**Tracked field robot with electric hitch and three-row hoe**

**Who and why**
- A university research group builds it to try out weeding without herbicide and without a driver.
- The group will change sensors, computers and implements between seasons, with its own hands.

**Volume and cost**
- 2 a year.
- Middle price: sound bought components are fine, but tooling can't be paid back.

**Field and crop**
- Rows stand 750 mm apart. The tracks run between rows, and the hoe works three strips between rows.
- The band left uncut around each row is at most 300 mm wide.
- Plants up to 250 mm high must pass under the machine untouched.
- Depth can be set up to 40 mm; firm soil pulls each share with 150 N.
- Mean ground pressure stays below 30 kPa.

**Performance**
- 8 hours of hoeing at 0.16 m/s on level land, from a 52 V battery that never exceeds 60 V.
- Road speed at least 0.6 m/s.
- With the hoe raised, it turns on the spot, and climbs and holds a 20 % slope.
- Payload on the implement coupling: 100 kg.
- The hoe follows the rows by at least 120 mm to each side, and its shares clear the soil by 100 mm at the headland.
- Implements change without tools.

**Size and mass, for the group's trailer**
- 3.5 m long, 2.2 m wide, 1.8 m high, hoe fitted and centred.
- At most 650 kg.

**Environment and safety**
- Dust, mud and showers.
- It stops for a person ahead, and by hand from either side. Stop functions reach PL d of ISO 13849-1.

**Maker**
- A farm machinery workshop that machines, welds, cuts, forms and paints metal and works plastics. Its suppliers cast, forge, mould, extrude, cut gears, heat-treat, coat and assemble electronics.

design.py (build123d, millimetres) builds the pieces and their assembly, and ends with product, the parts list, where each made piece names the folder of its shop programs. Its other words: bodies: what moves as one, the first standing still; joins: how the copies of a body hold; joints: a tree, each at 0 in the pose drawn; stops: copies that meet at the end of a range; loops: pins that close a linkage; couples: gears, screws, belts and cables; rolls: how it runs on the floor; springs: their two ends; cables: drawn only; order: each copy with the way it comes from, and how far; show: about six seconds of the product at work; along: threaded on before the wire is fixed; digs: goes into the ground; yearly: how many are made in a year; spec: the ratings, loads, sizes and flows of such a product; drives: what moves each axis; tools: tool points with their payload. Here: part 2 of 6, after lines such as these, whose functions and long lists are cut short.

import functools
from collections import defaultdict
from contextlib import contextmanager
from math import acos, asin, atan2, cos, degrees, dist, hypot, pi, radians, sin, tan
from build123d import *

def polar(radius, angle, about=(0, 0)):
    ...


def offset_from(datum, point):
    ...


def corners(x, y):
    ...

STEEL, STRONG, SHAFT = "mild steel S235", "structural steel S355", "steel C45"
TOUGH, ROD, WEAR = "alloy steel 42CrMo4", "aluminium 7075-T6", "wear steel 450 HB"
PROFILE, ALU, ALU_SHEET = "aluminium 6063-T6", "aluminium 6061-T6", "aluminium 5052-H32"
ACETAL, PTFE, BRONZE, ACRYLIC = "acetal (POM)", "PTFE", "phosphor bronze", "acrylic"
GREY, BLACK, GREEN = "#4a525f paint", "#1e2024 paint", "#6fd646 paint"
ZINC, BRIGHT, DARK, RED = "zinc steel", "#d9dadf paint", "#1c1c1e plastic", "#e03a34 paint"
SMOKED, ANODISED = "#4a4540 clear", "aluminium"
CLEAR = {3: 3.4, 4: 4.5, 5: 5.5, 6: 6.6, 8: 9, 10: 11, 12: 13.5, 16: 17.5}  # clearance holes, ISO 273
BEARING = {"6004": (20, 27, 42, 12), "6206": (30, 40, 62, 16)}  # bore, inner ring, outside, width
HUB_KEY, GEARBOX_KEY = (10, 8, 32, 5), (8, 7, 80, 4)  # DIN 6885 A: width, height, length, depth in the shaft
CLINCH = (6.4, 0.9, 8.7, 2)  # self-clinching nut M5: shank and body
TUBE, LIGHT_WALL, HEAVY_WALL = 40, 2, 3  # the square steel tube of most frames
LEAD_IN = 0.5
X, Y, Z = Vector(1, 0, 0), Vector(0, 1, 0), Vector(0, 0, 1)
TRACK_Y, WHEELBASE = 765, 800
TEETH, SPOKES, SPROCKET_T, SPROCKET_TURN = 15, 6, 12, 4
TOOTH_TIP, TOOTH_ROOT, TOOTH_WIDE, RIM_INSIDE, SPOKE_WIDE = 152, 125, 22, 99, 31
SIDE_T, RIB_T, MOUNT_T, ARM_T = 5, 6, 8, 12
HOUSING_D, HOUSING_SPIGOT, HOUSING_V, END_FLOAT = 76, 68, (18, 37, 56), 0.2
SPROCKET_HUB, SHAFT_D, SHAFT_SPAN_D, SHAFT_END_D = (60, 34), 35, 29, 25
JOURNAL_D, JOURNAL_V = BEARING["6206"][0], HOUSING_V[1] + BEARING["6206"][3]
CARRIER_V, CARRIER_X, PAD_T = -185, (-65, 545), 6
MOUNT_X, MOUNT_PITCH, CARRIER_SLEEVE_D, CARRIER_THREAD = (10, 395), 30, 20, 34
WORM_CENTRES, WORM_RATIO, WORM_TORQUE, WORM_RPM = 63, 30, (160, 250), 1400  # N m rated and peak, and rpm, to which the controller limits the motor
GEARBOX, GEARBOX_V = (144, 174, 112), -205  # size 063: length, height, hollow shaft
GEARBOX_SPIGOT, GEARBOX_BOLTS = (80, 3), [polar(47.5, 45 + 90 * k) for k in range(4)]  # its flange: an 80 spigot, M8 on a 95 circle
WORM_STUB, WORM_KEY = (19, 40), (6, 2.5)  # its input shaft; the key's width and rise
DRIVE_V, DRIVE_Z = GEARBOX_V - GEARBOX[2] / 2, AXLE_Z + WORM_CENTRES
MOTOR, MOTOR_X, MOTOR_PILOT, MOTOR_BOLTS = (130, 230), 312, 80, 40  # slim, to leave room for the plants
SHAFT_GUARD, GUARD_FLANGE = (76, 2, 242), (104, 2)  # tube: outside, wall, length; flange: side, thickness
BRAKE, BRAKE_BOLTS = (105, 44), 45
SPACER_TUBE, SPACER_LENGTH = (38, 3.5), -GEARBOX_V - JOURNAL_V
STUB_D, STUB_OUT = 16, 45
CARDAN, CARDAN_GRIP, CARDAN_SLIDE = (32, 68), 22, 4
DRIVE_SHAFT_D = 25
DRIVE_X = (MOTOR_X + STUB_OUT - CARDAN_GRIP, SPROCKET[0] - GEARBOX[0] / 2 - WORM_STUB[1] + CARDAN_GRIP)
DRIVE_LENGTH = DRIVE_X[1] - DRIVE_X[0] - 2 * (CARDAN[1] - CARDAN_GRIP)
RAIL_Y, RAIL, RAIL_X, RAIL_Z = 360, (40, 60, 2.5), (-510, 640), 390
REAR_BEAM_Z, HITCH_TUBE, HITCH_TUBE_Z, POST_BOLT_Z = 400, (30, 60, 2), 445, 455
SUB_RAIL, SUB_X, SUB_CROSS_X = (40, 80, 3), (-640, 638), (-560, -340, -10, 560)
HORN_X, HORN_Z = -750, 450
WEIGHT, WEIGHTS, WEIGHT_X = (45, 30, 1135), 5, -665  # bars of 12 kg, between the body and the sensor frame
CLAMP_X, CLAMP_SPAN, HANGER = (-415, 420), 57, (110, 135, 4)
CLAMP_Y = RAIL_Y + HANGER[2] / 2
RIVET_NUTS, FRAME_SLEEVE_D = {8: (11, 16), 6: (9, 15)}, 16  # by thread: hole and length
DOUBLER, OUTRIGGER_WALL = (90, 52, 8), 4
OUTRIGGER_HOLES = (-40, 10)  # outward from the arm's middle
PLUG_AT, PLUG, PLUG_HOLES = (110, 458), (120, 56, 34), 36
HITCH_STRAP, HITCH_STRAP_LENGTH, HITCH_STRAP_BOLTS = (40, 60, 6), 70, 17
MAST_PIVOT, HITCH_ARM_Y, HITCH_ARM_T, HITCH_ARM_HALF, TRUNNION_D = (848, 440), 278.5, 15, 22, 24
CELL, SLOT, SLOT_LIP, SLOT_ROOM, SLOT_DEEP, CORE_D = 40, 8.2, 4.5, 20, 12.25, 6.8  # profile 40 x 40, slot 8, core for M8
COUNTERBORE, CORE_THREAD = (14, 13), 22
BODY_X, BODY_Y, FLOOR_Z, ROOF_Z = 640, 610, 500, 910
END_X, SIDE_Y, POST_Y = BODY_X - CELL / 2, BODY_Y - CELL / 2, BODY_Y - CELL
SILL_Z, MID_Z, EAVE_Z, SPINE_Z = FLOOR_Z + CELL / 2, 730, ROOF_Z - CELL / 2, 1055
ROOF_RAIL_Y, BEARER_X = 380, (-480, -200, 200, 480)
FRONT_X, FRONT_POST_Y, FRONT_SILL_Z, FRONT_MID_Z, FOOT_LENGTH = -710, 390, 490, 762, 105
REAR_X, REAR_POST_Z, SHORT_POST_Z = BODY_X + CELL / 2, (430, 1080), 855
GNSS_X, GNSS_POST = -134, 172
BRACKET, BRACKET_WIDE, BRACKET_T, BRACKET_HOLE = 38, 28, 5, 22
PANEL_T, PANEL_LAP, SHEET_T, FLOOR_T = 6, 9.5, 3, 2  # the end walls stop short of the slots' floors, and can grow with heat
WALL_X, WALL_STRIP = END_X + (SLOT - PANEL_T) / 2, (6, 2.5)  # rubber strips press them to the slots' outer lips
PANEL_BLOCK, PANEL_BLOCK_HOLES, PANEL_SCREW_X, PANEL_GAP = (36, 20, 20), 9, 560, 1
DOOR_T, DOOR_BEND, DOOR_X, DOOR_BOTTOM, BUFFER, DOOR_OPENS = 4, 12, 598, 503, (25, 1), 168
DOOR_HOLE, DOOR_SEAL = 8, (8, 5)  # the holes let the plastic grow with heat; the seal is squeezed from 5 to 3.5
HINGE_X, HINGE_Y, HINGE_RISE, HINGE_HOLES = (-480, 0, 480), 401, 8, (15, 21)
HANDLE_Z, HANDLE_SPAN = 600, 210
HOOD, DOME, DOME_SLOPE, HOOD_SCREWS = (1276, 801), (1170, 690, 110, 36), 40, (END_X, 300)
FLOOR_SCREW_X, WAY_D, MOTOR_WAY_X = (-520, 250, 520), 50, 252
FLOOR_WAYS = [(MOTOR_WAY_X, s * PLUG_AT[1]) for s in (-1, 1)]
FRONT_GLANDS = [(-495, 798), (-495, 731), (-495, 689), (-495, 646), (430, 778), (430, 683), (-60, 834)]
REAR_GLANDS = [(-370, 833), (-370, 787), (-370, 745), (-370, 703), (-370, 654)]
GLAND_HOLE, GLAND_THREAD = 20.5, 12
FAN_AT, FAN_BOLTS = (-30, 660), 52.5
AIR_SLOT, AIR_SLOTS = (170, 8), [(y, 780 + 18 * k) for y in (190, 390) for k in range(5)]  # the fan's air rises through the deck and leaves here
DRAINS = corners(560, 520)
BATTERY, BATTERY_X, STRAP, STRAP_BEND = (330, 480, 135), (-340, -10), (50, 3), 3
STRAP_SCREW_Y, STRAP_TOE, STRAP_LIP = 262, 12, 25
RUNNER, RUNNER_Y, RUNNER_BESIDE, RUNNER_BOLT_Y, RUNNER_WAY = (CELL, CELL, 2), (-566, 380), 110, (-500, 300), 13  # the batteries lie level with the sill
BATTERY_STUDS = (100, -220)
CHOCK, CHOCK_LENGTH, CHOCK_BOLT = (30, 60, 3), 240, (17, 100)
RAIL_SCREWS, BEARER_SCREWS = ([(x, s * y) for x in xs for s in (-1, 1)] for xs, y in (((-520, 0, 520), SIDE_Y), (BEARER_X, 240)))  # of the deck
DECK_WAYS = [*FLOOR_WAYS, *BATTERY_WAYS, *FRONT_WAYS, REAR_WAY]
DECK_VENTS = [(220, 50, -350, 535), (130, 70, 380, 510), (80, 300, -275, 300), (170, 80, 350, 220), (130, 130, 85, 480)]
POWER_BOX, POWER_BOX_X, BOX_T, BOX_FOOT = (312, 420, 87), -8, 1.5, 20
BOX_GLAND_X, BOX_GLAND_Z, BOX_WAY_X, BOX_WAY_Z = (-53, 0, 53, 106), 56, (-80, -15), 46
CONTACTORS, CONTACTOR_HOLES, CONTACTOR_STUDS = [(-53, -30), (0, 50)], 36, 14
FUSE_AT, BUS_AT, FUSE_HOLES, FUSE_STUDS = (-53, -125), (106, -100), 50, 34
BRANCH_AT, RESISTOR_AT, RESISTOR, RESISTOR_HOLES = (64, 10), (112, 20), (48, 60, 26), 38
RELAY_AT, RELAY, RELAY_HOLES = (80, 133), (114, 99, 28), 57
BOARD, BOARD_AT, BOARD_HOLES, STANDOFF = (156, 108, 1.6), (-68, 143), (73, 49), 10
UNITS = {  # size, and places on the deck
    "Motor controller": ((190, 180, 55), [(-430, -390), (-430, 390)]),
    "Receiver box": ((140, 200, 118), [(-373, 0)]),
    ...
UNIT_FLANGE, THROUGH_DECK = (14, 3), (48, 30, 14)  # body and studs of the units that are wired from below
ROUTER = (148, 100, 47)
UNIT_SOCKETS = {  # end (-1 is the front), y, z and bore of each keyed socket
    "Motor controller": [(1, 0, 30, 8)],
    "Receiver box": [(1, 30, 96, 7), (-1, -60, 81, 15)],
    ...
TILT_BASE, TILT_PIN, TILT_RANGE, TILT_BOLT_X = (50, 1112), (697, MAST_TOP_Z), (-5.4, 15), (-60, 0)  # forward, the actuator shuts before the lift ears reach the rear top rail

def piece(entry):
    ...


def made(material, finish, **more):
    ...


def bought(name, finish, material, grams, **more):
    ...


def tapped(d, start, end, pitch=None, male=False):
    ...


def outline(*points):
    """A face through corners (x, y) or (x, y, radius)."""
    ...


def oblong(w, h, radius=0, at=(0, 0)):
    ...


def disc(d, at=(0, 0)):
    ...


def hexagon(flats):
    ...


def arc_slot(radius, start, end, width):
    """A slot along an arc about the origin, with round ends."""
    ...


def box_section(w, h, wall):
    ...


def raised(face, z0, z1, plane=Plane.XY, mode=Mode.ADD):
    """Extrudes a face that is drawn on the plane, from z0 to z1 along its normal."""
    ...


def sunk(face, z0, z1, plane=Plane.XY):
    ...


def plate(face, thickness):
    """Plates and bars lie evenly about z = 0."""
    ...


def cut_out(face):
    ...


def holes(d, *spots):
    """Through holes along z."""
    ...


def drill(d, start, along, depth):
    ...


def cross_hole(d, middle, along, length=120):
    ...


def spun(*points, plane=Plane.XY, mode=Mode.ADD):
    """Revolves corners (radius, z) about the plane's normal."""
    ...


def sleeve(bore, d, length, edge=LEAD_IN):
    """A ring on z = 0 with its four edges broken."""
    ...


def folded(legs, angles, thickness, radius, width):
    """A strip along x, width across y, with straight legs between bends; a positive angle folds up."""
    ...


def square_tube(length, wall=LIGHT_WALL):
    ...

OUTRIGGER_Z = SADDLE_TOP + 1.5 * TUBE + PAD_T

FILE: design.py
@made(STRONG, GREEN)
def make_sprocket():
    flank, tip = TOOTH_WIDE / 2, TOOTH_TIP
    with BuildPart() as wheel:
        plate(disc(2 * TOOTH_ROOT), SPROCKET_T)
        with BuildSketch(Plane.XY.offset(-SPROCKET_T / 2)):
            with PolarLocations(0, TEETH, SPROCKET_TURN - 90):
                add(outline((TOOTH_ROOT - 5, -flank - 4), (tip, 1 - flank, 9), (tip, flank - 1, 9), (TOOTH_ROOT - 5, flank + 4)))
        extrude(amount=SPROCKET_T)
        with BuildSketch(Plane.XY.offset(-SPROCKET_T / 2)) as windows:
            Circle(RIM_INSIDE)
            Circle(SPROCKET_HUB[0] / 2 + 17, mode=Mode.SUBTRACT)
            with PolarLocations(RIM_INSIDE / 2, SPOKES, SPROCKET_TURN - 90):
                Rectangle(RIM_INSIDE + 10, SPOKE_WIDE, mode=Mode.SUBTRACT)
            fillet(windows.vertices(), 5)
        extrude(amount=SPROCKET_T, mode=Mode.SUBTRACT)
        holes(SPROCKET_HUB[0] + 0.4, (0, 0))
    return wheel.part


HUB_KEYWAY = SHAFT_D / 2 + HUB_KEY[1] - HUB_KEY[3] + 0.3


@made(STRONG, GREEN)
def make_sprocket_hub():
    with BuildPart() as hub:
        sleeve(SHAFT_D + 0.04, *SPROCKET_HUB)
        cut_out(oblong(2 * HUB_KEYWAY, HUB_KEY[0]))
    return hub.part


SHAFT_V = (GEARBOX_V - GEARBOX[2] + 1, JOURNAL_V - 1)
KEYWAYS = ((HUB_KEY, SHAFT_D, 0, 1), (HUB_KEY, SHAFT_D, 0, -1), (GEARBOX_KEY, SHAFT_END_D, DRIVE_V, 1))  # key, diameter, place along the shaft, side


@made(TOUGH, ZINC)
def make_sprocket_shaft():
    """z is v. It is stepped down behind the inner bearing's journal, so that the bearing slides up to it."""
    (inner, outer), collar = SHAFT_V, HOUSING_V[1]
    end, span, journal, middle = (d / 2 for d in (SHAFT_END_D, SHAFT_SPAN_D, JOURNAL_D, SHAFT_D))
    with BuildPart() as shaft:
        spun((0, inner), (end - 1, inner), (end, inner + 1), (end, GEARBOX_V + 1), (span, GEARBOX_V + 5), (span, -JOURNAL_V - 6), (journal, -JOURNAL_V - 4), (journal, -collar),
             (middle - LEAD_IN, -collar), (middle, LEAD_IN - collar), (middle, collar - LEAD_IN), (middle - LEAD_IN, collar), (journal, collar), (journal, outer - 1), (journal - 1, outer), (0, outer))
        for (wide, _, long, deep), d, v, side in KEYWAYS:
            sunk(oblong(wide, long, wide / 2, (0, v)), *sorted((side * (d / 2 - deep), side * d)), Plane.YZ)
        drill(10, (0, 0, inner), Z, 24)
        drill(10, (0, 0, outer), -Z, 24)
    return shaft.part


def parallel_key(wide, high, long, _):
    raised(oblong(long, wide, wide / 2), 0, high)


@bought("parallel key DIN 6885 A 10 x 8 x 32", "steel", "steel", 19)
def make_key():
    with BuildPart() as key:
        parallel_key(*HUB_KEY)
    return key.part


@bought("parallel key DIN 6885 A 8 x 7 x 80", "steel", "steel", 34)
def make_gearbox_key():
    with BuildPart() as key:
        parallel_key(*GEARBOX_KEY)
    return key.part


@made(STEEL, ZINC)
def make_sprocket_spacer():
    with BuildPart() as spacer:
        sleeve(SHAFT_D + 0.1, BEARING["6206"][1], HOUSING_V[1] - SPROCKET_HUB[1] / 2, 0.3)
    return spacer.part


@made(STEEL, GREEN)
def make_gearbox_spacer():
    with BuildPart() as spacer:
        plate(disc(SPACER_TUBE[0]) - disc(SPACER_TUBE[0] - 2 * SPACER_TUBE[1]), SPACER_LENGTH)
    return spacer.part


@made(SHAFT, ZINC)
def make_shaft_cap():
    with BuildPart() as cap:
        sleeve(CLEAR[10], 38, 5)
    return cap.part


@made(STEEL, GREY)
def make_guard_flange():
    """The motor's bolts clamp it to the motor plate."""
    side, thick = GUARD_FLANGE
    with BuildPart() as flange:
        raised(oblong(side, side, 10), 0, thick)
        holes(SHAFT_GUARD[0] + 0.3, (0, 0))
        holes(CLEAR[8], *corners(MOTOR_BOLTS, MOTOR_BOLTS))
    return flange.part


@made(STEEL, GREY)
def make_shaft_guard():
    """A tube round the drive shaft; z = 0 lies on the motor plate. Its holes let the motor's spring pin in and out."""
    d, wall, length = SHAFT_GUARD
    with BuildPart() as guard:
        raised(disc(d) - disc(d - 2 * wall), 0, length)
        cross_hole(14, (0, 0, DRIVE_X[0] + CARDAN_GRIP / 2 - MOTOR_X - RIB_T), X)
    return guard.part


WORM_BOX = "worm gearbox reducer size 063, 30:1, 160 N m at 1400 rpm, hollow shaft 25, keyed input 19, with lip seals"
GEARBOX_TAPS = [((x, y, z), way) for x, y in GEARBOX_BOLTS for z, way in ((GEARBOX_SPIGOT[1], 1), (GEARBOX[2] - GEARBOX_SPIGOT[1], -1))]
WORM_D = 30


@bought(WORM_BOX, "#8f8a82 paint", "aluminium", 3700, threads=[tapped(8, mouth, Vector(mouth) + Z * (14 * way)) for mouth, way in GEARBOX_TAPS])
def make_gearbox_case():
    """Drawn about the wheel's axis; z runs along the hollow shaft."""
    (long, high, wide), (spigot, proud) = GEARBOX, GEARBOX_SPIGOT
    worm, middle, face = Plane((0, WORM_CENTRES, wide / 2), z_dir=X), (0, high / 2 - long / 2), proud + 1.5
    with BuildPart() as case:
        raised(oblong(long, high, 8, middle), face, wide - face)
        for z in (face, wide - face - 8):
            sunk(oblong(long - 16, high - 16, 6, middle), z, z + 8)
        for angle in (45, 135):
            raised(oblong(1.25 * long, 6).rotate(Axis.Z, angle), face + 2, wide - face - 2)
        raised(oblong(54, 30, 2, (0, WORM_CENTRES + 12)), face + 4, wide - face - 4)
        raised(disc(110), proud, wide - proud)
        raised(disc(spigot), 0, wide)
        for z in (0, wide - 2):
            sunk(disc(62), z, z + 2)
        holes(40.2, (0, 0))
        for mouth, way in GEARBOX_TAPS:
            drill(8, mouth, Z * way, 14)
        sunk(disc(2 * WORM_CENTRES - WORM_D + 1), wide / 2 - 15, wide / 2 + 15)
        sunk(disc(WORM_D), 8 - long / 2, long / 2 - 8, worm)
        sunk(disc(WORM_STUB[0] + 0.2), -long / 2, 0, worm)
    return case.part


@bought(WORM_BOX, "steel", "steel", 1800)
def make_gearbox_wheel():
    wide, high, _, sunk_in = GEARBOX_KEY
    deep = SHAFT_END_D / 2 + high - sunk_in + 0.3
    with BuildPart() as wheel:
        sleeve(SHAFT_END_D + 0.04, 40, GEARBOX[2])
        raised(disc(2 * WORM_CENTRES - WORM_D) - disc(36), GEARBOX[2] / 2 - 14.8, GEARBOX[2] / 2 + 14.8)
        sunk(oblong(deep, wide, at=(deep / 2, 0)), 0, GEARBOX[2])
    return wheel.part


@bought(WORM_BOX, "steel", "steel", 700)
def make_gearbox_worm():
    """z = 0 is the case's front face."""
    (d, out), (wide, rise) = WORM_STUB, WORM_KEY
    with BuildPart() as worm:
        raised(disc(WORM_D - 0.2), 8.1, GEARBOX[0] - 8.1)
        raised(disc(d), -out, 9)
        raised(oblong(wide, out - 8, wide / 2, (0, -out / 2)), 0, d / 2 + rise, Plane.YZ)
    return worm.part


TRACK_MOTOR = "brushless motor 48 V 2 kW 13 N m, 130 across, with Hall sensors"
BRAKE_HOLES = [polar(BRAKE_BOLTS, 90 + 120 * k) for k in range(3)]


@bought(TRACK_MOTOR, BLACK, "aluminium", 8500, threads=[*(tapped(8, (x, y, 0), (x, y, -16)) for x, y in corners(MOTOR_BOLTS, MOTOR_BOLTS)),
                                                        *(tapped(5, (x, y, -MOTOR[1]), (x, y, 16 - MOTOR[1])) for x, y in BRAKE_HOLES)])
def make_motor_stator():
    """z = 0 is the flange face."""
    r, length = MOTOR[0] / 2, MOTOR[1]
    ribs = [(r - dip, -z - k * 16) for k in range(1, 13) for dip, z in ((0, 2), (5, 2), (5, 10), (0, 10))]
    with BuildPart() as stator:
        spun((10.1, 3), (MOTOR_PILOT / 2, 3), (MOTOR_PILOT / 2, 0), (r, 0, 2), *ribs, (r, -length, 8), (10.1, -length), (10.1, 20 - length), (45.5, 20 - length), (45.5, -20), (10.1, -20))
        raised(oblong(40, 84, 4, (68, 0)), -length, 70 - length)  # the terminal box
        for x, y in corners(MOTOR_BOLTS, MOTOR_BOLTS):
            drill(8, (x, y, 0), -Z, 16)
        for x, y in BRAKE_HOLES:
            drill(5, (x, y, -length), Z, 16)
    return stator.part


@bought(TRACK_MOTOR, "steel", "steel", 3500)
def make_motor_rotor():
    with BuildPart() as rotor:
        spun((0, STUB_OUT), (STUB_D / 2, STUB_OUT), (STUB_D / 2, 4), (10, 4), (10, -20.5), (45, -20.5), (45, 20.5 - MOTOR[1]), (10, 20.5 - MOTOR[1]), (10, -MOTOR[1] - 1), (0, -MOTOR[1] - 1))
        raised(hexagon(16), -MOTOR[1] - 24, -MOTOR[1])
        cross_hole(5, (0, 0, STUB_OUT - CARDAN_GRIP / 2), X)
    return rotor.part


HOLDING_BRAKE = "spring-applied holding brake size 08 with hand release and varistor, 24 V 25 W 5 N m"  # 150 N m at the sprocket, under the gearbox's rating


@bought(HOLDING_BRAKE, BLACK, "steel", 1400)
def make_brake_magnet():
    r, length = BRAKE[0] / 2, BRAKE[1]
    with BuildPart() as brake:
        spun((14, 0), (r, 0), (r, length, 3), (0, length), (0, 28), (14, 28), (14, 16.1), (39, 16.1), (39, 5.9), (14, 5.9))
        spun((0, r - 2), (4, r - 2), (4, r + 34), (7, r + 38), (7, r + 52, 3), (0, r + 52), plane=Plane((0, 0, 20), z_dir=-X))  # the hand release
        holes(CLEAR[5], *BRAKE_HOLES)
    return brake.part


@bought(HOLDING_BRAKE, "steel", "steel", 200)
def make_brake_disc():
    with BuildPart() as rotor:
        raised(disc(76), 6, 16)
        cut_out(hexagon(16.1))
    return rotor.part


@bought("spring pin ISO 8752 5 x 32", "blackened steel", "spring steel", 3)
def make_spring_pin():
    with BuildPart() as pin:
        sleeve(3, 5, CARDAN[0], 0.4)  # as fitted; it is 5.4 across when free
    return pin.part


def cardan_body(pinned_ends):
    d, length = CARDAN
    raised(disc(d), 0, length)
    for z, way in ((length, -Z), (0, Z))[:pinned_ends]:
        drill(STUB_D + 0.02, (0, 0, z), way, CARDAN_GRIP)
        cross_hole(5, Vector(0, 0, z) + way * (CARDAN_GRIP / 2), X)
    spun((d / 2 - 4, length / 2 - 4), (d / 2, length / 2 - 8), (d / 2, length / 2 + 8), (d / 2 - 4, length / 2 + 4), mode=Mode.SUBTRACT)


@bought("universal joint DIN 808 16 x 32 x 68 with needle bearings", "blackened steel", "steel", 260)
def make_universal_joint():
    with BuildPart() as cardan:
        cardan_body(2)
    return cardan.part


@bought("universal joint DIN 808 32 x 68 with needle bearings, bores 16 and 19 with keyway", "blackened steel", "steel", 240)
def make_sliding_joint():
    """It slides on the worm's keyed shaft, and so takes up the length between motor and gearbox."""
    deep, top = CARDAN_GRIP + CARDAN_SLIDE, WORM_STUB[0] / 2 + WORM_KEY[1] + 0.3
    with BuildPart() as cardan:
        cardan_body(1)
        drill(WORM_STUB[0] + 0.04, (0, 0, 0), Z, deep)
        sunk(oblong(top, WORM_KEY[0] + 0.04, at=(top / 2, 0)), 0, deep)
    return cardan.part


@made(SHAFT, GREEN)
def make_drive_shaft():
    end, r = DRIVE_LENGTH / 2, STUB_D / 2
    half = [(0, end), (r - LEAD_IN, end), (r, end - LEAD_IN), (r, end - CARDAN_GRIP - 1), (DRIVE_SHAFT_D / 2, end - CARDAN_GRIP - 1)]
    with BuildPart() as shaft:
        spun(*half, *((x, -z) for x, z in reversed(half)))
        for way in (-1, 1):
            cross_hole(5, (0, 0, way * (end - CARDAN_GRIP / 2)), X)
    return shaft.part


# ================================================================ chassis
@made(STEEL, GREY)
def make_base_rail():
    with BuildPart() as rail:
        plate(box_section(*RAIL), RAIL_X[1] - RAIL_X[0])
    return rail.part


@made(STRONG, GREY)
def make_base_cross_member():
    with BuildPart() as member:
        plate(box_section(*RAIL), 2 * RAIL_Y - RAIL[0])
    return member.part


@made(STEEL, GREY)
def make_rear_beam():
    with BuildPart() as beam:
        plate(box_section(*RAIL), 2 * BODY_Y)
    return beam.part


OUTRIGGER_Y = (RAIL_Y + RAIL[0] / 2, TRACK_Y + CARRIER_V - TUBE / 2)


@made(STRONG, GREY)
def make_outrigger_arm():
    with BuildPart() as arm:
        square_tube(OUTRIGGER_Y[1] - OUTRIGGER_Y[0] - DOUBLER[2], OUTRIGGER_WALL)
        for z in OUTRIGGER_HOLES:
            cross_hole(CLEAR[6], (0, 0, z), X)
    return arm.part


@made(STRONG, GREY)
def make_outrigger_doubler():
    """It leads the arm's moment past the rail's thin wall into its flanges."""
    with BuildPart() as doubler:
        plate(oblong(*DOUBLER[:2], 4), DOUBLER[2])
    return doubler.part


HITCH_STRAP_Y = HITCH_ARM_Y + (HITCH_ARM_T + HITCH_STRAP_LENGTH) / 2 + 6
STRAP_NUTS = [*((Vector(0, HITCH_TUBE[1] / 2, end * HITCH_STRAP_BOLTS), Y) for end in (-1, 1)), (Vector(HITCH_TUBE[0] / 2, 0, 0), X)]  # about the hitch tube's axis: mouth and face


@made(STEEL, GREY)
def make_hitch_tube():
    with BuildPart() as tube:
        plate(box_section(*HITCH_TUBE), 2 * BODY_Y)
        for side in (-1, 1):
            cross_hole(FRAME_SLEEVE_D, (0, POST_BOLT_Z - HITCH_TUBE_Z, side * SIDE_Y), X)
            for mouth, face in STRAP_NUTS:
                drill(RIVET_NUTS[8][0], mouth + Z * (side * HITCH_STRAP_Y), -face, 10)
    return tube.part


HITCH_STRAP_CORNER = Vector(HITCH_TUBE[0] / 2 + HITCH_STRAP[2], HITCH_TUBE[1] / 2 + HITCH_STRAP[2])


@made(STEEL, GREY)
def make_hitch_strap():
    """An angle that stiffens the hitch tube beside each arm; its legs run along x and y."""
    wide, high, wall = HITCH_STRAP
    with BuildPart() as angle:
        plate(outline((0, 0), (wide, 0), (wide, wall), (wall, wall), (wall, high), (0, high)), HITCH_STRAP_LENGTH)
        for mouth, face in STRAP_NUTS:
            drill(CLEAR[8], HITCH_STRAP_CORNER - mouth, -face, wall)
    return angle.part


@made(STEEL, GREY)
def make_hitch_sleeve():
    with BuildPart() as crush:
        sleeve(CLEAR[8], FRAME_SLEEVE_D - 0.2, HITCH_TUBE[0])
    return crush.part


@made(STRONG, GREY)
def make_hitch_arm():
    """Drawn about the mast's pivot."""
    beam, under = offset_from(MAST_PIVOT, (RAIL_X[1] + RAIL[0], HITCH_TUBE_Z - HITCH_TUBE[1] / 2))
    with BuildPart() as arm:
        plate(outline((beam, -65), (beam + 20, -65, 10), (-90, -HITCH_ARM_HALF, 30), (24, -HITCH_ARM_HALF, 6), (24, HITCH_ARM_HALF, 6), (beam + HITCH_TUBE[0], HITCH_ARM_HALF), (beam + HITCH_TUBE[0], under), (beam, under)), HITCH_ARM_T)
        holes(TRUNNION_D, (0, 0))
        drill(6, (0, -HITCH_ARM_HALF, 0), Y, HITCH_ARM_HALF)  # for the grease nipple
    return arm.part


@made(STEEL, BLACK)
def make_sub_frame_rail():
    middle, top = sum(SUB_X) / 2, SUB_RAIL[1] / 2
    with BuildPart() as rail:
        plate(box_section(*SUB_RAIL), SUB_X[1] - SUB_X[0])
        for d, xs in ((8, (-END_X, END_X)), (6, FLOOR_SCREW_X)):
            for x in xs:
                drill(RIVET_NUTS[d][0], (0, top, x - middle), -Y, 15)
    return rail.part


@made(STEEL, BLACK)
def make_sub_frame_cross_member():
    with BuildPart() as member:
        square_tube(2 * RAIL_Y - SUB_RAIL[0])
    return member.part


@made(STEEL, BLACK)
def make_battery_bearer():
    with BuildPart() as member:
        square_tube(2 * RAIL_Y - SUB_RAIL[0])
        for side in (-1, 1):
            drill(RIVET_NUTS[6][0], (0, TUBE / 2, side * STRAP_SCREW_Y), -Y, 15)
    return member.part


@made(STEEL, BLACK)
def make_front_horn():
    with BuildPart() as horn:
        square_tube(SUB_X[0] - HORN_X, HEAVY_WALL)
        drill(RIVET_NUTS[8][0], (0, TUBE / 2, FRONT_X - (HORN_X + SUB_X[0]) / 2), -Y, 15)
        cross_hole(CARRIER_SLEEVE_D, (0, 0, WEIGHT_X - (HORN_X + SUB_X[0]) / 2), Y)
    return horn.part


@made(STEEL, BLACK)
def make_front_weight():
    with BuildPart() as bar:
        plate(oblong(*WEIGHT[:2]), WEIGHT[2])
        for side in (-1, 1):
            cross_hole(CLEAR[12], (0, 0, side * RAIL_Y), Y)
    return bar.part


def rivet_nut(thread):
    (d, length), r = RIVET_NUTS[thread], thread / 2
    spun((r + 0.5, 0), (d / 2 + 0.045, 0), (d / 2 + 0.045, 1 - length), (d / 2 - 0.5, -length), (r, -length), (r, -5), (r + 0.5, -5))


@bought("knurled blind rivet nut M8, flush head", ZINC, "steel", 5, threads=[tapped(8, (0, 0, -5), (0, 0, -RIVET_NUTS[8][1]))])
def make_rivet_nut():
    with BuildPart() as nut:
        rivet_nut(8)
    return nut.part


@bought("knurled blind rivet nut M6, flush head", ZINC, "steel", 3, threads=[tapped(6, (0, 0, -5), (0, 0, -RIVET_NUTS[6][1]))])
def make_small_rivet_nut():
    with BuildPart() as nut:
        rivet_nut(6)
    return nut.part


@made(STEEL, BLACK)
def make_hanger_plate():
    with BuildPart() as hanger:
        plate(oblong(*HANGER[:2], 4), HANGER[2])
    return hanger.part


@made(STEEL, ZINC)
def make_clamp_plate():
    with BuildPart() as clamp:
        plate(oblong(CLAMP_SPAN + 32, 34, 4), 8)
        holes(CLEAR[10], (-CLAMP_SPAN / 2, 0), (CLAMP_SPAN / 2, 0))
    return clamp.part


@bought("square U-bolt M10 47 x 175", ZINC, "steel", 250, threads=[tapped(10, (x, 0, -125), (x, 0, -175), male=True) for x in (-CLAMP_SPAN / 2, CLAMP_SPAN / 2)])
def make_square_bolt():
    """z = 0 is the inside of its bow."""
    half = CLAMP_SPAN / 2
    with BuildPart() as bolt:
        with BuildLine():
            FilletPolyline((-half, 0, -175), (-half, 0, 5), (half, 0, 5), (half, 0, -175), radius=7)
        with BuildSketch(Plane((-half, 0, -175))):
            Circle(5)
        sweep()
    return bolt.part


@made(STEEL, GREY)
def make_plug_shelf():
    """It lies on the outrigger's carrier and butts against the base rail."""
    span = OUTRIGGER_Y[1] - OUTRIGGER_Y[0]
    with BuildPart() as shelf:
        plate(oblong(40, span + 15, at=(0, sum(OUTRIGGER_Y) / 2 + 7.5 - PLUG_AT[1])), SIDE_T)
        holes(5, (0, -PLUG_HOLES), (0, PLUG_HOLES))
    return shelf.part


@bought("keyed plug and socket, three power poles 175 A and eight signal poles", "#2f6fd0 plastic", "PC", 320)
def make_motor_plug():
    long, wide, high = PLUG
    with BuildPart() as plug:
        raised(oblong(wide, high, 5, (0, high / 2)), -long / 2, long / 2, Plane.YZ)
        raised(oblong(wide + 5, high + 2.5, 5, (0, high / 2 + 1.25)), -14, 14, Plane.YZ)
        for y, z in ((s * wide / 2, high / 2 + 7 * k) for s in (-1, 1) for k in (-1, 0, 1)):
            sunk(oblong(2, 2, at=(y, z)), 20, long / 2, Plane.YZ)
            sunk(oblong(2, 2, at=(y, z)), -long / 2, -20, Plane.YZ)
        raised(oblong(24, 2 * PLUG_HOLES + 14, 5), 0, 5)
        holes(CLEAR[5], (0, -PLUG_HOLES), (0, PLUG_HOLES))
    return plug.part


SHELF_TOP = OUTRIGGER_Z + TUBE / 2 + SIDE_T


# ================================================================ body
def profile_corners(cells=1, heavy=False):
    """Outline, corner voids and core centres of a slotted profile that is one or two cells long in x; the heavy series has solid corners."""
    half, wide = CELL / 2, cells * CELL / 2
    slot = [(SLOT / 2, 0), (SLOT / 2, SLOT_LIP), (6.5, SLOT_LIP), (6.5, 2), (SLOT_ROOM / 2, 2), (SLOT_ROOM / 2, 7.5), (5, SLOT_DEEP)]
    slot = [*((-a, b) for a, b in slot), *reversed(slot)]
    cores = [(k * CELL - wide + half, 0) for k in range(cells)]
    points, voids = [], []
    for turn, reach, depth, middles in ((0, wide, half, cores), (90, half, wide, [(0, 0)]), (180, wide, half, cores), (270, half, wide, [(0, 0)])):
        spot = lambda a, b: polar(b - depth, turn + 90, polar(a, turn))
        points += [(*spot(-reach, 0), 4), *(spot(x + a, b) for x, _ in middles for a, b in slot)]
        voids.append([spot(a - reach, b) for a, b in ((1.6, 3.5), (3.5, 1.6), (8.4, 1.6), (8.4, 8.4), (1.6, 8.4))])
    if cells == 2:
        voids.append([(-8, -18), (8, -18), (8, -12), (12, -7), (12, 7), (8, 12), (8, 18), (-8, 18), (-8, 12), (-12, 7), (-12, -7), (-8, -12)])
    return points, [] if heavy else voids, cores


def profile(length, ends=(-1, 1), cells=1, thread=CORE_THREAD, heavy=False):
    """A length of profile, with its cores tapped M8 at those ends."""
    points, voids, cores = profile_corners(cells, heavy)
    plate(Face(outline(*points).outer_wire(), [*(outline(*v).outer_wire() for v in voids), *(disc(CORE_D, c).outer_wire() for c in cores)]), length)
    for end in ends:
        for core in cores:
            drill(8, (*core, end * length / 2), Z * -end, thread)


def screw_way(z, face):
    """A counterbored way for the M8 screw that draws another profile against the far face."""
    cross_hole(CLEAR[8], (0, 0, z), face)
    drill(COUNTERBORE[0], Z * z + face * (CELL / 2), -face, COUNTERBORE[1])


@made(PROFILE, ANODISED)
def make_side_sill():
    with BuildPart() as bar:
        profile(2 * BODY_X, ends=())
        for end in (-1, 1):
            screw_way(end * END_X, X)
    return bar.part


@made(PROFILE, ANODISED)
def make_end_sill():
    with BuildPart() as bar:
        profile(2 * (BODY_Y - CELL), thread=15)
        for side in (-1, 1):
            screw_way(side * (POST_Y - CELL / 2), -Y)
            screw_way(side * RAIL_Y, Y)
    return bar.part


POST_Z = (FLOOR_Z + CELL, ROOF_Z - CELL)


@made(PROFILE, ANODISED)
def make_corner_post():
    with BuildPart() as bar:
        profile(POST_Z[1] - POST_Z[0], cells=2)
        cross_hole(CLEAR[8], (CELL / 2, 0, MID_Z - sum(POST_Z) / 2), Y)
    return bar.part


@made(PROFILE, ANODISED)
def make_mid_rail():
    with BuildPart() as bar:
        profile(2 * (BODY_X - CELL))
        for x in BEARER_X:
            screw_way(x, X)
    return bar.part


@made(PROFILE, ANODISED)
def make_deck_bearer():
    with BuildPart() as bar:
        profile(2 * (BODY_Y - CELL))
    return bar.part


@made(PROFILE, ANODISED)
def make_roof_rail():
    with BuildPart() as bar:
        profile(2 * (BODY_X - CELL))
    return bar.part


def eave():
    profile(2 * BODY_Y, ends=())
    for side in (-1, 1):
        screw_way(side * SIDE_Y, Y)
        screw_way(side * ROOF_RAIL_Y, X)


@made(PROFILE, ANODISED)
def make_front_eave():
    with BuildPart() as bar:
        eave()
    return bar.part


@made(PROFILE, ANODISED)
def make_rear_eave():
    with BuildPart() as bar:
        eave()
        cross_hole(CLEAR[8], (0, 0, 0), X)
    return bar.part


@made(PROFILE, ANODISED)
def make_front_sill():
    with BuildPart() as bar:
        profile(2 * BODY_Y, ends=())
        screw_way(0, -Y)
        for side in (-1, 1):
            screw_way(side * RAIL_Y, Y)
            screw_way(side * FRONT_POST_Y, X)
    return bar.part


@made(PROFILE, ANODISED)
def make_front_foot():
    with BuildPart() as bar:
        profile(FOOT_LENGTH, ends=(1,))
    return bar.part


FRONT_POST_Z = (FRONT_SILL_Z + CELL / 2, SPINE_Z - CELL / 2)
LOWER_POST_Z, UPPER_POST_Z = (FRONT_POST_Z[0], FRONT_MID_Z - CELL / 2), (FRONT_MID_Z + CELL / 2, FRONT_POST_Z[1])


@made(PROFILE, ANODISED)
def make_front_post():
    with BuildPart() as bar:
        profile(FRONT_POST_Z[1] - FRONT_POST_Z[0], ends=(1,))
        screw_way(FRONT_MID_Z - sum(FRONT_POST_Z) / 2, X)
    return bar.part


@made(PROFILE, ANODISED)
def make_front_mid_rail():
    with BuildPart() as bar:
        profile(2 * FRONT_POST_Y - CELL)
        screw_way(0, Y)
    return bar.part


@made(PROFILE, ANODISED)
def make_lower_centre_post():
    with BuildPart() as bar:
        profile(LOWER_POST_Z[1] - LOWER_POST_Z[0])
    return bar.part


@made(PROFILE, ANODISED)
def make_upper_centre_post():
    with BuildPart() as bar:
        profile(UPPER_POST_Z[1] - UPPER_POST_Z[0], ends=())
    return bar.part


@made(PROFILE, ANODISED)
def make_front_top_rail():
    with BuildPart() as bar:
        profile(2 * FRONT_POST_Y + CELL, ends=())
        screw_way(0, -X)
        for side in (-1, 1):
            screw_way(side * FRONT_POST_Y, Y)
    return bar.part


SPINE_X = (FRONT_X + CELL / 2, BODY_X)


@made(PROFILE, ANODISED)
def make_spine():
    middle = sum(SPINE_X) / 2
    with BuildPart() as bar:
        profile(SPINE_X[1] - SPINE_X[0])
        screw_way(GNSS_X - middle, -Y)
        for x in TILT_BOLT_X:
            cross_hole(CLEAR[8], (0, 0, TILT_BASE[0] + x - middle), X)
    return bar.part


@made(PROFILE, ANODISED)
def make_antenna_post():
    with BuildPart() as bar:
        profile(GNSS_POST)
    return bar.part


@made(PROFILE, ANODISED)
def make_rear_post():
    middle = sum(REAR_POST_Z) / 2
    with BuildPart() as bar:
        profile(REAR_POST_Z[1] - REAR_POST_Z[0], ends=(), heavy=True)
        screw_way(SPINE_Z - middle, X)
        for z in (POST_BOLT_Z, MID_Z):
            cross_hole(CLEAR[8], (0, 0, z - middle), Y)
    return bar.part


@made(PROFILE, ANODISED)
def make_rear_top_rail():
    with BuildPart() as bar:
        profile(2 * (BODY_Y - CELL), heavy=True)
        screw_way(0, X)
    return bar.part


SHORT_Z = (SHORT_POST_Z, SPINE_Z - CELL / 2)


@made(PROFILE, ANODISED)
def make_short_post():
    with BuildPart() as bar:
        profile(SHORT_Z[1] - SHORT_Z[0], ends=())
        cross_hole(CLEAR[8], (0, 0, EAVE_Z - sum(SHORT_Z) / 2), X)
    return bar.part


@bought("end cap for profile 40 x 40", "#4a4c52 plastic", "PA6-GF30", 8)
def make_end_cap():
    with BuildPart() as cap:
        raised(oblong(CELL, CELL, 4), 0, 4)
        raised(disc(CORE_D + 0.04), -7, 0)
    return cap.part


@bought("die-cast angle bracket 40 x 40 for slot 8", "aluminium", "aluminium A380", 45)
def make_angle_bracket():
    """Its legs lie along x and y."""
    with BuildPart() as bracket:
        plate(outline((0, 0), (BRACKET, 0), (BRACKET, BRACKET_T), (BRACKET_T, BRACKET), (0, BRACKET)), BRACKET_WIDE)
        sunk(oblong(60, 60, at=(BRACKET_T + 30, BRACKET_T + 30)), 4 - BRACKET_WIDE / 2, BRACKET_WIDE / 2 - 4)
        drill(CLEAR[6], (BRACKET_HOLE, 0, 0), Y, BRACKET_T)
        drill(CLEAR[6], (0, BRACKET_HOLE, 0), X, BRACKET_T)
    return bracket.part


@bought("hammer nut M6 for slot 8, with a leaf spring that keeps it in place", ZINC, "steel", 3, threads=[tapped(6, (0, 0, -1.5), (0, 0, -SLOT_LIP - 4))])
def make_hammer_nut():
    """z = 0 is the profile's face; the slot runs along x."""
    with BuildPart() as nut:
        raised(disc(15) & oblong(7.8, 16), -SLOT_LIP - 4, -SLOT_LIP)
        raised(disc(7.6), -SLOT_LIP, -1.5)
        holes(6, (0, 0))
    return nut.part


CHOCKS = [(x + way * BATTERY[0] / 2, way) for x, way in zip(BATTERY_X, (-1, 1))]

RUNNER_X = [x + way * RUNNER_BESIDE for x in BATTERY_X for way in (-1, 1)]
FLOOR_SCREWS, STRAP_SCREWS = ([(x, s * y) for x in xs for s in (-1, 1)] for xs, y in ((FLOOR_SCREW_X, RAIL_Y), (BATTERY_X, STRAP_SCREW_Y)))


@made(ALU_SHEET, "aluminium")
def make_floor():
    with BuildPart() as floor:
        plate(oblong(2 * (BODY_X - CELL - 2), 2 * (BODY_Y - CELL - 2), 5), FLOOR_T)
        holes(CLEAR[6], *((x + way * CHOCK_BOLT[0], s * CHOCK_BOLT[1]) for x, way in CHOCKS for s in (-1, 1)))
        holes(CLEAR[6], *FLOOR_SCREWS, *STRAP_SCREWS, *DRAINS, *((x, y) for x in RUNNER_X for y in RUNNER_BOLT_Y))
        holes(WAY_D, *FLOOR_WAYS)
        for s in (-1, 1):
            for x in CLAMP_X:
                cut_out(oblong(14, CLAMP_SPAN + 18, 5, (x, s * CLAMP_Y)))
    return floor.part


def unit_holes(name):
    long, wide, _ = UNITS[name][0]
    spots = corners(long / 2 - 12, (wide + UNIT_FLANGE[0]) / 2)
    return spots if name in ("Motor controller", "Computer") else [(0, y) for _, y in spots[:2]]


BOX_SCREWS = [*((x + end * CONTACTOR_HOLES, y) for x, y in CONTACTORS for end in (-1, 1)),
              *((x, y + end * half) for (x, y), half in ((FUSE_AT, FUSE_HOLES), (BUS_AT, FUSE_HOLES), (BRANCH_AT, FUSE_HOLES), (RESISTOR_AT, RESISTOR_HOLES), (RELAY_AT, RELAY_HOLES)) for end in (-1, 1))]
COVER_SCREWS = corners(POWER_BOX[0] / 2 + BOX_T + BOX_FOOT / 2, 170)
TRAY_SCREWS = [(-130, 60), (25, 197)]
UNIT_SCREWS = {name: [(x + i, y + j) for x, y in spots for i, j in unit_holes(name)] for name, (_, spots) in UNITS.items()}
INERTIAL_SCREWS = UNIT_SCREWS.pop("Inertial unit")
DECK_NUTS = [*(spot for spots in UNIT_SCREWS.values() for spot in spots), *((POWER_BOX_X + x, y) for x, y in BOX_SCREWS + COVER_SCREWS + TRAY_SCREWS)]


@made(ALU_SHEET, "aluminium")
def make_deck():
    with BuildPart() as deck:
        plate(oblong(2 * (BODY_X - CELL - 14), 2 * (BODY_Y - 8), 5), SHEET_T)
        holes(CLEAR[6], *RAIL_SCREWS, *BEARER_SCREWS, *INERTIAL_SCREWS)
        holes(WAY_D, *DECK_WAYS, *UNITS["Isolator"][1], *UNITS["Charge socket"][1])
        for s in (-1, 1):
            for w, h, x, y in DECK_VENTS:
                cut_out(oblong(w, h, 20, (x, s * y)))
        holes(CLINCH[0], *DECK_NUTS)
    return deck.part


SLOT_FLOOR_Z = FLOOR_Z + CELL - SLOT_DEEP


HATCH_Z = (FLOOR_Z + CELL, MID_Z - CELL / 2)
PANEL_SCREWS = [(-PANEL_SCREW_X, 0), (PANEL_SCREW_X, 0), (-PANEL_SCREW_X, 1), (0, 1), (PANEL_SCREW_X, 1)]  # x, and lower or upper edge
PANEL_SCREW_Z = (HATCH_Z[0] + PANEL_BLOCK[2] / 2, HATCH_Z[1] - PANEL_BLOCK[2] / 2)


@made(ALU_SHEET, "#8b7f77 paint")
def make_side_panel():
    """It comes off behind the door; on the left, the batteries then slide out on their runners."""
    with BuildPart() as panel:
        plate(oblong(2 * (BODY_X - CELL - PANEL_GAP), HATCH_Z[1] - HATCH_Z[0] - 2 * PANEL_GAP, 2), FLOOR_T)
        holes(CLEAR[6], *((x, PANEL_SCREW_Z[edge] - sum(HATCH_Z) / 2) for x, edge in PANEL_SCREWS))
    return panel.part


@bought("panel block for slot 8 with an M6 thread", "aluminium", "zinc", 40, threads=[tapped(6, (0, -PANEL_BLOCK[1] / 2, PANEL_BLOCK[2] / 2), (0, PANEL_BLOCK[1] / 2, PANEL_BLOCK[2] / 2))])
def make_panel_block():
    """z = 0 lies on the profile; the panel's screw runs along y."""
    long, wide, high = PANEL_BLOCK
    with BuildPart() as block:
        raised(oblong(long, wide, 2, (PANEL_BLOCK_HOLES, 0)), 0, high)
        cross_hole(6, (0, 0, high / 2), Y)
        holes(CLEAR[6], (2 * PANEL_BLOCK_HOLES, 0))
        sunk(disc(12, (2 * PANEL_BLOCK_HOLES, 0)), BRACKET_T, high)
    return block.part


def end_wall(glands):
    """Drawn in y and z about the middle of the floor; its notches clear the sill's screw heads."""
    low, high = SLOT_FLOOR_Z - FLOOR_Z, POST_Z[1] + PANEL_LAP - FLOOR_Z
    plate(oblong(2 * (POST_Y - CELL + PANEL_LAP), high - low, at=(0, (high + low) / 2)), PANEL_T)
    for side in (-1, 1):
        cut_out(oblong(20, 20, 3, (side * RAIL_Y, low)))
    holes(GLAND_HOLE, *((y, z - FLOOR_Z) for y, z in glands))


@made(ACRYLIC, "#5b5a63 plastic")
def make_front_wall():
    fan = (FAN_AT[0], FAN_AT[1] - FLOOR_Z)
    with BuildPart() as wall:
        end_wall(FRONT_GLANDS)
        holes(CLEAR[4], *((fan[0] + i, fan[1] + j) for i, j in corners(FAN_BOLTS, FAN_BOLTS)))
        for radius in (20, 36, 52):
            for k in range(4):
                gap = degrees(9 / radius)
                cut_out(arc_slot(radius, 45 + 90 * k + gap, 135 + 90 * k - gap, 8).moved(Pos(*fan)))
    return wall.part


@made(ACRYLIC, "#3d4763 plastic")
def make_rear_wall():
    with BuildPart() as wall:
        end_wall(REAR_GLANDS)
        for y, z in AIR_SLOTS:
            cut_out(oblong(*AIR_SLOT, AIR_SLOT[1] / 2, (y, z - FLOOR_Z)))
    return wall.part


@made("rubber EPDM", "black rubber")
def make_wall_strip():
    """Self-adhesive; it is squeezed between an end wall and the inner lip of the post's slot."""
    with BuildPart() as strip:
        plate(oblong(WALL_STRIP[0], POST_Z[1] - POST_Z[0] - 2), WALL_STRIP[1])
    return strip.part


DOOR_EDGE, DOOR_FACE = HINGE_Y + 3, BODY_Y + 2 * BUFFER[1]
HINGE_SCREW_X = [x + beside * HINGE_HOLES[0] for x in HINGE_X for beside in (-1, 1)]
DOOR_LEGS = (DOOR_FACE - DOOR_BEND - DOOR_EDGE, ROOF_Z - DOOR_BEND - DOOR_BOTTOM)


@made(ACRYLIC, SMOKED)
def make_side_door():
    """x runs outward from the hinged edge."""
    with BuildPart() as door:
        folded(DOOR_LEGS, (-90,), DOOR_T, DOOR_BEND, 2 * DOOR_X)
        for x in HINGE_SCREW_X:
            drill(DOOR_HOLE, (HINGE_Y + HINGE_HOLES[1] - DOOR_EDGE, x, 0), Z, DOOR_T)
        for end in (-1, 1):
            drill(CLEAR[6], (DOOR_FACE - DOOR_EDGE, end * HANDLE_SPAN / 2, HANDLE_Z - ROOF_Z), X, DOOR_T)
    return door.part


@bought("self-adhesive magnetic rubber tape 25 x 1, paired poles, 40 N a metre", "black rubber", "magnetic rubber", 110)
def make_door_buffer():
    """One strip lies on the sill and one on the door; they hold its whole lower edge shut with 48 N, where the hinges' friction leaves 7 N to overcome."""
    with BuildPart() as strip:
        plate(oblong(2 * DOOR_X, BUFFER[0]), BUFFER[1])
    return strip.part


@made("foam", "black rubber")
def make_door_seal():
    """Closed-cell EPDM; it keeps the rain out of the gap between hood and door."""
    with BuildPart() as strip:
        plate(oblong(2 * DOOR_X, DOOR_SEAL[0]), DOOR_SEAL[1])
    return strip.part


def hood_form(lift, margin=0):
    """The forming tool's face (lift 0), or the sheet's outer face on it."""
    long, wide, radius, high = DOME
    grow = lift * tan(radians(45 - DOME_SLOPE / 2))
    with BuildPart() as form:
        raised(oblong(HOOD[0] + 2 * margin, HOOD[1] + 2 * margin), -10, lift)
        with BuildSketch(Plane.XY.offset(lift)):
            RectangleRounded(long + 2 * grow, wide + 2 * grow, radius + grow)
        extrude(amount=high, taper=DOME_SLOPE)
        root = [e for e in form.edges().filter_by_position(Axis.Z, lift - 0.1, lift + 0.1) if abs(e.center().X) < HOOD[0] / 2 - 1 and abs(e.center().Y) < HOOD[1] / 2 - 1]
        fillet(root, 16 - lift)
        fillet(form.edges().group_by(Axis.Z)[-1], 40 + lift)
    return form.part


HOOD_HOLES = [*corners(*HOOD_SCREWS), *((x, s * ROOF_RAIL_Y) for x in HINGE_SCREW_X for s in (-1, 1))]


@made(ACRYLIC, SMOKED)
def make_hood():
    outer, inner = hood_form(DOOR_T), hood_form(0)
    with BuildPart() as hood:
        add(outer)
        add(inner, mode=Mode.SUBTRACT)
        holes(DOOR_HOLE, *HOOD_HOLES)
    return hood.part


TORQUE_HINGE = "friction torque hinge 3 N m"


@bought(TORQUE_HINGE, "stainless steel", "zinc", 75)
def make_hinge_frame_leaf():
    """z is the pin; x runs toward the door, y up."""
    with BuildPart() as leaf:
        plate(oblong(28.5, 5, at=(-21.75, 2.5 - HINGE_RISE)), 50)
        plate(disc(6), 50)
        for z in (-25, 10):
            raised(disc(14) + oblong(8, 5, at=(-6, 2.5 - HINGE_RISE)), z, z + 15)
        for beside in (-1, 1):
            cross_hole(CLEAR[6], (-HINGE_HOLES[1], 0, beside * HINGE_HOLES[0]), Y)
    return leaf.part


@bought(TORQUE_HINGE, "stainless steel", "zinc", 65)
def make_hinge_door_leaf():
    with BuildPart() as leaf:
        plate(oblong(28.5, 5, at=(21.75, 2.5 - HINGE_RISE)), 50)
        plate(disc(14) + oblong(8, 5, at=(6, 2.5 - HINGE_RISE)), 19.8)
        holes(6.04, (0, 0))
        for beside in (-1, 1):
            cross_hole(CLEAR[6], (HINGE_HOLES[1], 0, beside * HINGE_HOLES[0]), Y)
    return leaf.part


@bought("bow handle 210 with M6 inserts", DARK, "PA6-GF30", 85, threads=[tapped(6, (x, 0, 0), (x, 0, 14)) for x in (-HANDLE_SPAN / 2, HANDLE_SPAN / 2)])
def make_door_handle():
    half = HANDLE_SPAN / 2
    with BuildPart() as handle:
        with BuildLine():
            FilletPolyline((-half, 0, 0), (-half, 0, 38), (half, 0, 38), (half, 0, 0), radius=20)
        with BuildSketch(Plane((-half, 0, 0))):
            Circle(9)
        sweep()
        for x in (-half, half):
            raised(disc(28, (x, 0)), 0, 5)
            drill(6, (x, 0, 0), Z, 14)
    return handle.part


# ================================================================ electrics
@bought("lithium-ion battery module 52 V 60 Ah with fuse, protection board, thermistors, grips and touch-proof plug-in poles", "#2a3f6b plastic", "ABS", 23000)
def make_battery():
    long, wide, high = BATTERY
    with BuildPart() as module:
        raised(oblong(long, wide, 10), 0, high)
        for end in (-1, 1):
            raised(disc(22, (end * BATTERY_STUDS[0], BATTERY_STUDS[1])), high, high + 14)
            for side in (-1, 1):
                sunk(oblong(100, 30, 10, (end * 90, high - 45)), *sorted((side * wide / 2, side * (wide / 2 - 25))), Plane.XZ)
    return module.part


STRAP_OUT = STRAP[1] + STRAP_BEND
STRAP_LEGS = (STRAP_SCREW_Y + STRAP_TOE - BATTERY[1] / 2 - STRAP_OUT - STRAP_BEND, RUNNER[1] + BATTERY[2] - STRAP_OUT - STRAP_BEND, STRAP_LIP)
HAT = (90, -90, -90, 90)


def hat(legs):
    return (*legs, *legs[1::-1])


@made(STEEL, ZINC)
def make_battery_strap():
    """One hooks over each end of a module; with the left one off, the module slides out from under the other."""
    with BuildPart() as strap:
        folded(STRAP_LEGS, HAT[:2], STRAP[1], STRAP_BEND, STRAP[0])
        holes(CLEAR[6], (STRAP_TOE, 0))
    return strap.part


@made(PROFILE, "aluminium")
def make_battery_runner():
    with BuildPart() as runner:
        plate(box_section(*RUNNER), RUNNER_Y[1] - RUNNER_Y[0])
        for y in RUNNER_BOLT_Y:
            for d, way in ((RUNNER_WAY, Y), (CLEAR[6], -Y)):
                drill(d, Z * (sum(RUNNER_Y) / 2 - y) + way * (RUNNER[1] / 2), -way, 2 * RUNNER[2])
    return runner.part


@made(PROFILE, "aluminium")
def make_battery_chock():
    """z runs along it; x points away from the battery."""
    wide, high, wall = CHOCK
    with BuildPart() as angle:
        plate(outline((0, 0), (wide, 0), (wide, wall), (wall, wall), (wall, high), (0, high)), CHOCK_LENGTH)
        for end in (-1, 1):
            drill(CLEAR[6], (CHOCK_BOLT[0], 0, end * CHOCK_BOLT[1]), Y, wall)
    return angle.part


def unit_sockets(name, long):
    for end, y, z, bore in UNIT_SOCKETS.get(name, ()):
        raised(disc(bore + 6, (y, z)) - disc(bore, (y, z)) - oblong(2, 3, at=(y, z + bore / 2)), *sorted((end * long / 2, end * (long / 2 + 6))), Plane.YZ)


def flanged_unit(name, fins=0, screw=5):
    """A bought case that stands on a flange with screw holes."""
    (long, wide, high), (reach, thick) = UNITS[name][0], UNIT_FLANGE
    raised(oblong(long, wide + 2 * reach, 3), 0, thick)
    raised(oblong(long, wide, 6), 0, high)
    holes(CLEAR[screw], *unit_holes(name))
    unit_sockets(name, long)
    for k in range(fins):
        sunk(oblong(long - 24, 5, at=(0, (k - (fins - 1) / 2) * 11)), high - 8, high)


@bought("brushless motor controller 48 V 100 A with CAN, separate 12 V 4 W logic supply, safe torque off and 24 V brake output", "#8d8f93 paint", "aluminium", 2500)
def make_motor_controller():
    with BuildPart() as case:
        flanged_unit("Motor controller", 7)
        for k in range(5):
            raised(disc(14, (78, 30 * k - 60)), 50, 65)
    return case.part


@bought("RTK satellite receiver with radio modem 12 V 6 W", "#c9b9a2 plastic", "ABS", 1300)
def make_receiver_box():
    with BuildPart() as case:
        flanged_unit("Receiver box")
    return case.part


ROUTER_HOLES = [(-10, y) for y in (-57, 57)]


@bought("fanless computer with graphics processor, CAN, Ethernet and two watchdog contacts, 12 V 120 W", BLACK, "aluminium", 4200, threads=[tapped(5, (x, y, 67), (x, y, 57)) for x, y in ROUTER_HOLES])
def make_computer():
    high = UNITS["Computer"][0][2]
    with BuildPart() as case:
        flanged_unit("Computer")
        for y in (-110, -98, -86, -74, 74, 86, 98, 110):
            sunk(oblong(230, 6, at=(0, y)), high - 15, high)
        for x, y in ROUTER_HOLES:
            drill(5, (x, y, high), -Z, 10)
    return case.part


@bought("Ethernet switch and router 12 V 8 W", "#e2691f paint", "aluminium", 550)
def make_router():
    with BuildPart() as case:
        raised(oblong(ROUTER[0], ROUTER[1] + 2 * UNIT_FLANGE[0], 3), 0, UNIT_FLANGE[1])
        raised(oblong(*ROUTER[:2], 4), 0, ROUTER[2])
        unit_sockets("Router", ROUTER[0])
        holes(CLEAR[5], *((0, y) for _, y in ROUTER_HOLES))
    return case.part


@bought("DC converter 52 V to 24 V 60 A, fused, with 12 V enable input, 0.1 W when off", "#3a3c40 paint", "aluminium", 1900)
def make_converter_24():
    with BuildPart() as case:
        flanged_unit("Converter 24", 8)
    return case.part


@bought("power and CAN distributor 24 V 60 A, three outputs with a 15 A fuse each, 120 ohm terminator", DARK, "PBT-GF30", 320)
def make_distributor():
    with BuildPart() as case:
        flanged_unit("Distributor")
    return case.part


@bought("DC converter 52 V to 12 V 20 A, fused", "#3a3c40 paint", "aluminium", 700)
def make_converter_12():
    with BuildPart() as case:
        flanged_unit("Converter 12", 6)
    return case.part


@bought("inertial measuring unit 12 V 1 W", "#e2691f paint", "aluminium", 70)
def make_inertial_unit():
    with BuildPart() as case:
        flanged_unit("Inertial unit", screw=6)
    return case.part


def wired_from_below(name):
    d, deep, studs = THROUGH_DECK
    flanged_unit(name)
    raised(disc(d), -deep, 0)
    for x in (-studs, studs):
        raised(disc(10, (x, 0)), -deep - 18, -deep)


@bought("battery isolator switch 60 V 250 A with a 40 A terminal fuse on its battery stud", "#e8383c plastic", "PBT-GF30", 250)
def make_isolator():
    with BuildPart() as switch:
        wired_from_below("Isolator")
        raised(oblong(52, 12, 5), 0, 36)
        raised(oblong(10, 12, 3, (-THROUGH_DECK[2], 9)), -THROUGH_DECK[1] - 18, -THROUGH_DECK[1] - 4)  # the charge lead's fuse
    return switch.part


@bought("charge socket 60 V 40 A with cap", DARK, "PBT-GF30", 150)
def make_charge_socket():
    with BuildPart() as socket:
        wired_from_below("Charge socket")
        raised(disc(44), 0, 28)
    return socket.part


TRAY_LEGS = (POWER_BOX[2] - 2 * BOX_T, POWER_BOX[1] - 4 * BOX_T, POWER_BOX[2] - 2 * BOX_T)
COVER_LEGS = (BOX_FOOT - BOX_T, POWER_BOX[2] - 3 * BOX_T, POWER_BOX[0] - 2 * BOX_T)
BOARD_SCREWS = [(BOARD_AT[0] + x, BOARD_AT[1] + y) for x, y in corners(*BOARD_HOLES)]


@made(ALU_SHEET, "#c2b39c paint")
def make_power_box_tray():
    """It starts at the top of the left wall: x runs down, y to the front, z across."""
    floor = lambda x, y: (POWER_BOX[2], -x, y + POWER_BOX[1] / 2)
    with BuildPart() as tray:
        folded(TRAY_LEGS, (90, 90), BOX_T, BOX_T, POWER_BOX[0] - 2 * BOX_T)
        for x in BOX_GLAND_X:
            cross_hole(GLAND_HOLE, (POWER_BOX[2] - BOX_GLAND_Z, -x, 0), Z, 10)
        for x in BOX_GLAND_X[2:]:
            cross_hole(GLAND_HOLE, (POWER_BOX[2] - BOX_GLAND_Z, -x, POWER_BOX[1]), Z, 10)
        for x in BOX_WAY_X:
            cross_hole(WAY_D, (POWER_BOX[2] - BOX_WAY_Z, -x, POWER_BOX[1]), Z, 10)
        for d, spots in ((CLEAR[5], BOX_SCREWS + TRAY_SCREWS), (4.2, BOARD_SCREWS)):
            for spot in spots:
                cross_hole(d, floor(*spot), X, 10)
    return tray.part


COVER_HALF = POWER_BOX[0] / 2 + BOX_T + BOX_FOOT


@made(ALU_SHEET, "#c2b39c paint")
def make_power_box_cover():
    with BuildPart() as cover:
        folded(hat(COVER_LEGS), HAT, BOX_T, BOX_T, POWER_BOX[1] + 4)
        holes(CLEAR[5], *((x + COVER_HALF, y) for x, y in COVER_SCREWS))
    return cover.part


@bought("DC contactor 250 A with 12 V 4 W coil, suppressor and mirror contact", DARK, "PBT-GF30", 400)
def make_contactor():
    with BuildPart() as contactor:
        raised(oblong(2 * CONTACTOR_HOLES + 14, 22, 8), 0, 5)
        raised(disc(54), 0, 50)
        holes(CLEAR[5], (-CONTACTOR_HOLES, 0), (CONTACTOR_HOLES, 0))
        for y in (-CONTACTOR_STUDS, CONTACTOR_STUDS):
            raised(disc(10, (0, y)), 50, 62)
    return contactor.part


def stud_block(*studs):
    raised(oblong(36, 2 * FUSE_HOLES + 16, 5), 0, 5)
    raised(oblong(36, 84, 5), 0, 40)
    holes(CLEAR[5], (0, -FUSE_HOLES), (0, FUSE_HOLES))
    for y in studs:
        raised(disc(10, (0, y)), 40, 62)


@bought("fuse block with a 150 A main fuse and a 10 A branch fuse", DARK, "PBT-GF30", 150)
def make_fuse_holder():
    with BuildPart() as holder:
        stud_block(-FUSE_STUDS, FUSE_STUDS)
        raised(oblong(22, 44, 3), 40, 54)
    return holder.part


@bought("fuse block with two 80 A fuses, 70 V", DARK, "PBT-GF30", 170)
def make_branch_fuses():
    with BuildPart() as holder:
        stud_block(-FUSE_STUDS, 0, FUSE_STUDS)
        for end in (-1, 1):
            raised(oblong(16, 18, 3, (0, end * FUSE_STUDS / 2)), 40, 50)
    return holder.part


def footed_case(size, half):
    """A case on a foot whose two screws lie along y."""
    raised(oblong(24, 2 * half + 14, 4), 0, 5)
    raised(oblong(*size[:2], 3), 0, size[2])
    holes(CLEAR[5], (0, -half), (0, half))


@bought("precharge resistor 47 ohm 100 W in an aluminium case", "brass", "aluminium", 120)
def make_precharge_resistor():
    with BuildPart() as resistor:
        footed_case(RESISTOR, RESISTOR_HOLES)
    return resistor.part


@bought("safety relay 12 V 2 W, two channels, category 4, with five make contacts 6 A, cross-fault detection and monitored reset, on a screw foot", "#f2cf1d plastic", "PC", 220)
def make_safety_relay():
    with BuildPart() as relay:
        footed_case(RELAY, RELAY_HOLES)
    return relay.part


@bought("negative bus bar 250 A with three M8 studs", DARK, "PBT-GF30", 180)
def make_bus_bar():
    with BuildPart() as bar:
        stud_block(-FUSE_STUDS, 0, FUSE_STUDS)
    return bar.part


@bought("rubber cable grommet for a 50 mm hole", "black rubber", "rubber EPDM", 14)
def make_grommet():
    """z = 0 is the middle of its groove."""
    r, groove = WAY_D / 2, SHEET_T / 2
    half = [(r, groove), (r + 2.5, groove), (r + 2.5, groove + 1), (r - 1, groove + 3), (r - 4, groove + 3), (r - 5, groove + 2)]
    with BuildPart() as ring:
        spun(*half, *((x, -z) for x, z in reversed(half)))
    return ring.part


@piece({"bought": "STANDOFF M3x10"})
def make_standoff():
    with BuildPart() as standoff:
        raised(disc(4.2), 0, STANDOFF)
        holes(3, (0, 0))
    return standoff.part


@made("FR4", "green")
def make_stop_board():
    with BuildPart() as board:
        raised(oblong(*BOARD[:2]), 0, BOARD[2])
        holes(3.2, *corners(*BOARD_HOLES))
    return board.part


@bought("cable gland M20 x 1.5 with long thread", DARK, "PA6", 14, threads=[tapped(20, (0, 0, 0), (0, 0, -GLAND_THREAD), 1.5, male=True)])
def make_cable_gland():
    with BuildPart() as gland:
        spun((7.5, -GLAND_THREAD), (10, -GLAND_THREAD), (10, 0), (10.5, 0), (10.5, 12), (13, 12), (13, 32, 5), (7.5, 32))
        raised(hexagon(26) - disc(18), 0, 5)
        raised(hexagon(26.5) - disc(18), 12, 22)
    return gland.part


@bought("blanking plug for a cable gland M20", DARK, "PA6", 4)
def make_gland_plug():
    """The gland's cap nut squeezes its seal onto it."""
    with BuildPart() as plug:
        spun((0, 12), (7, 12), (7.54, 13), (7.54, 32), (9, 32), (9, 34), (0, 34))
    return plug.part
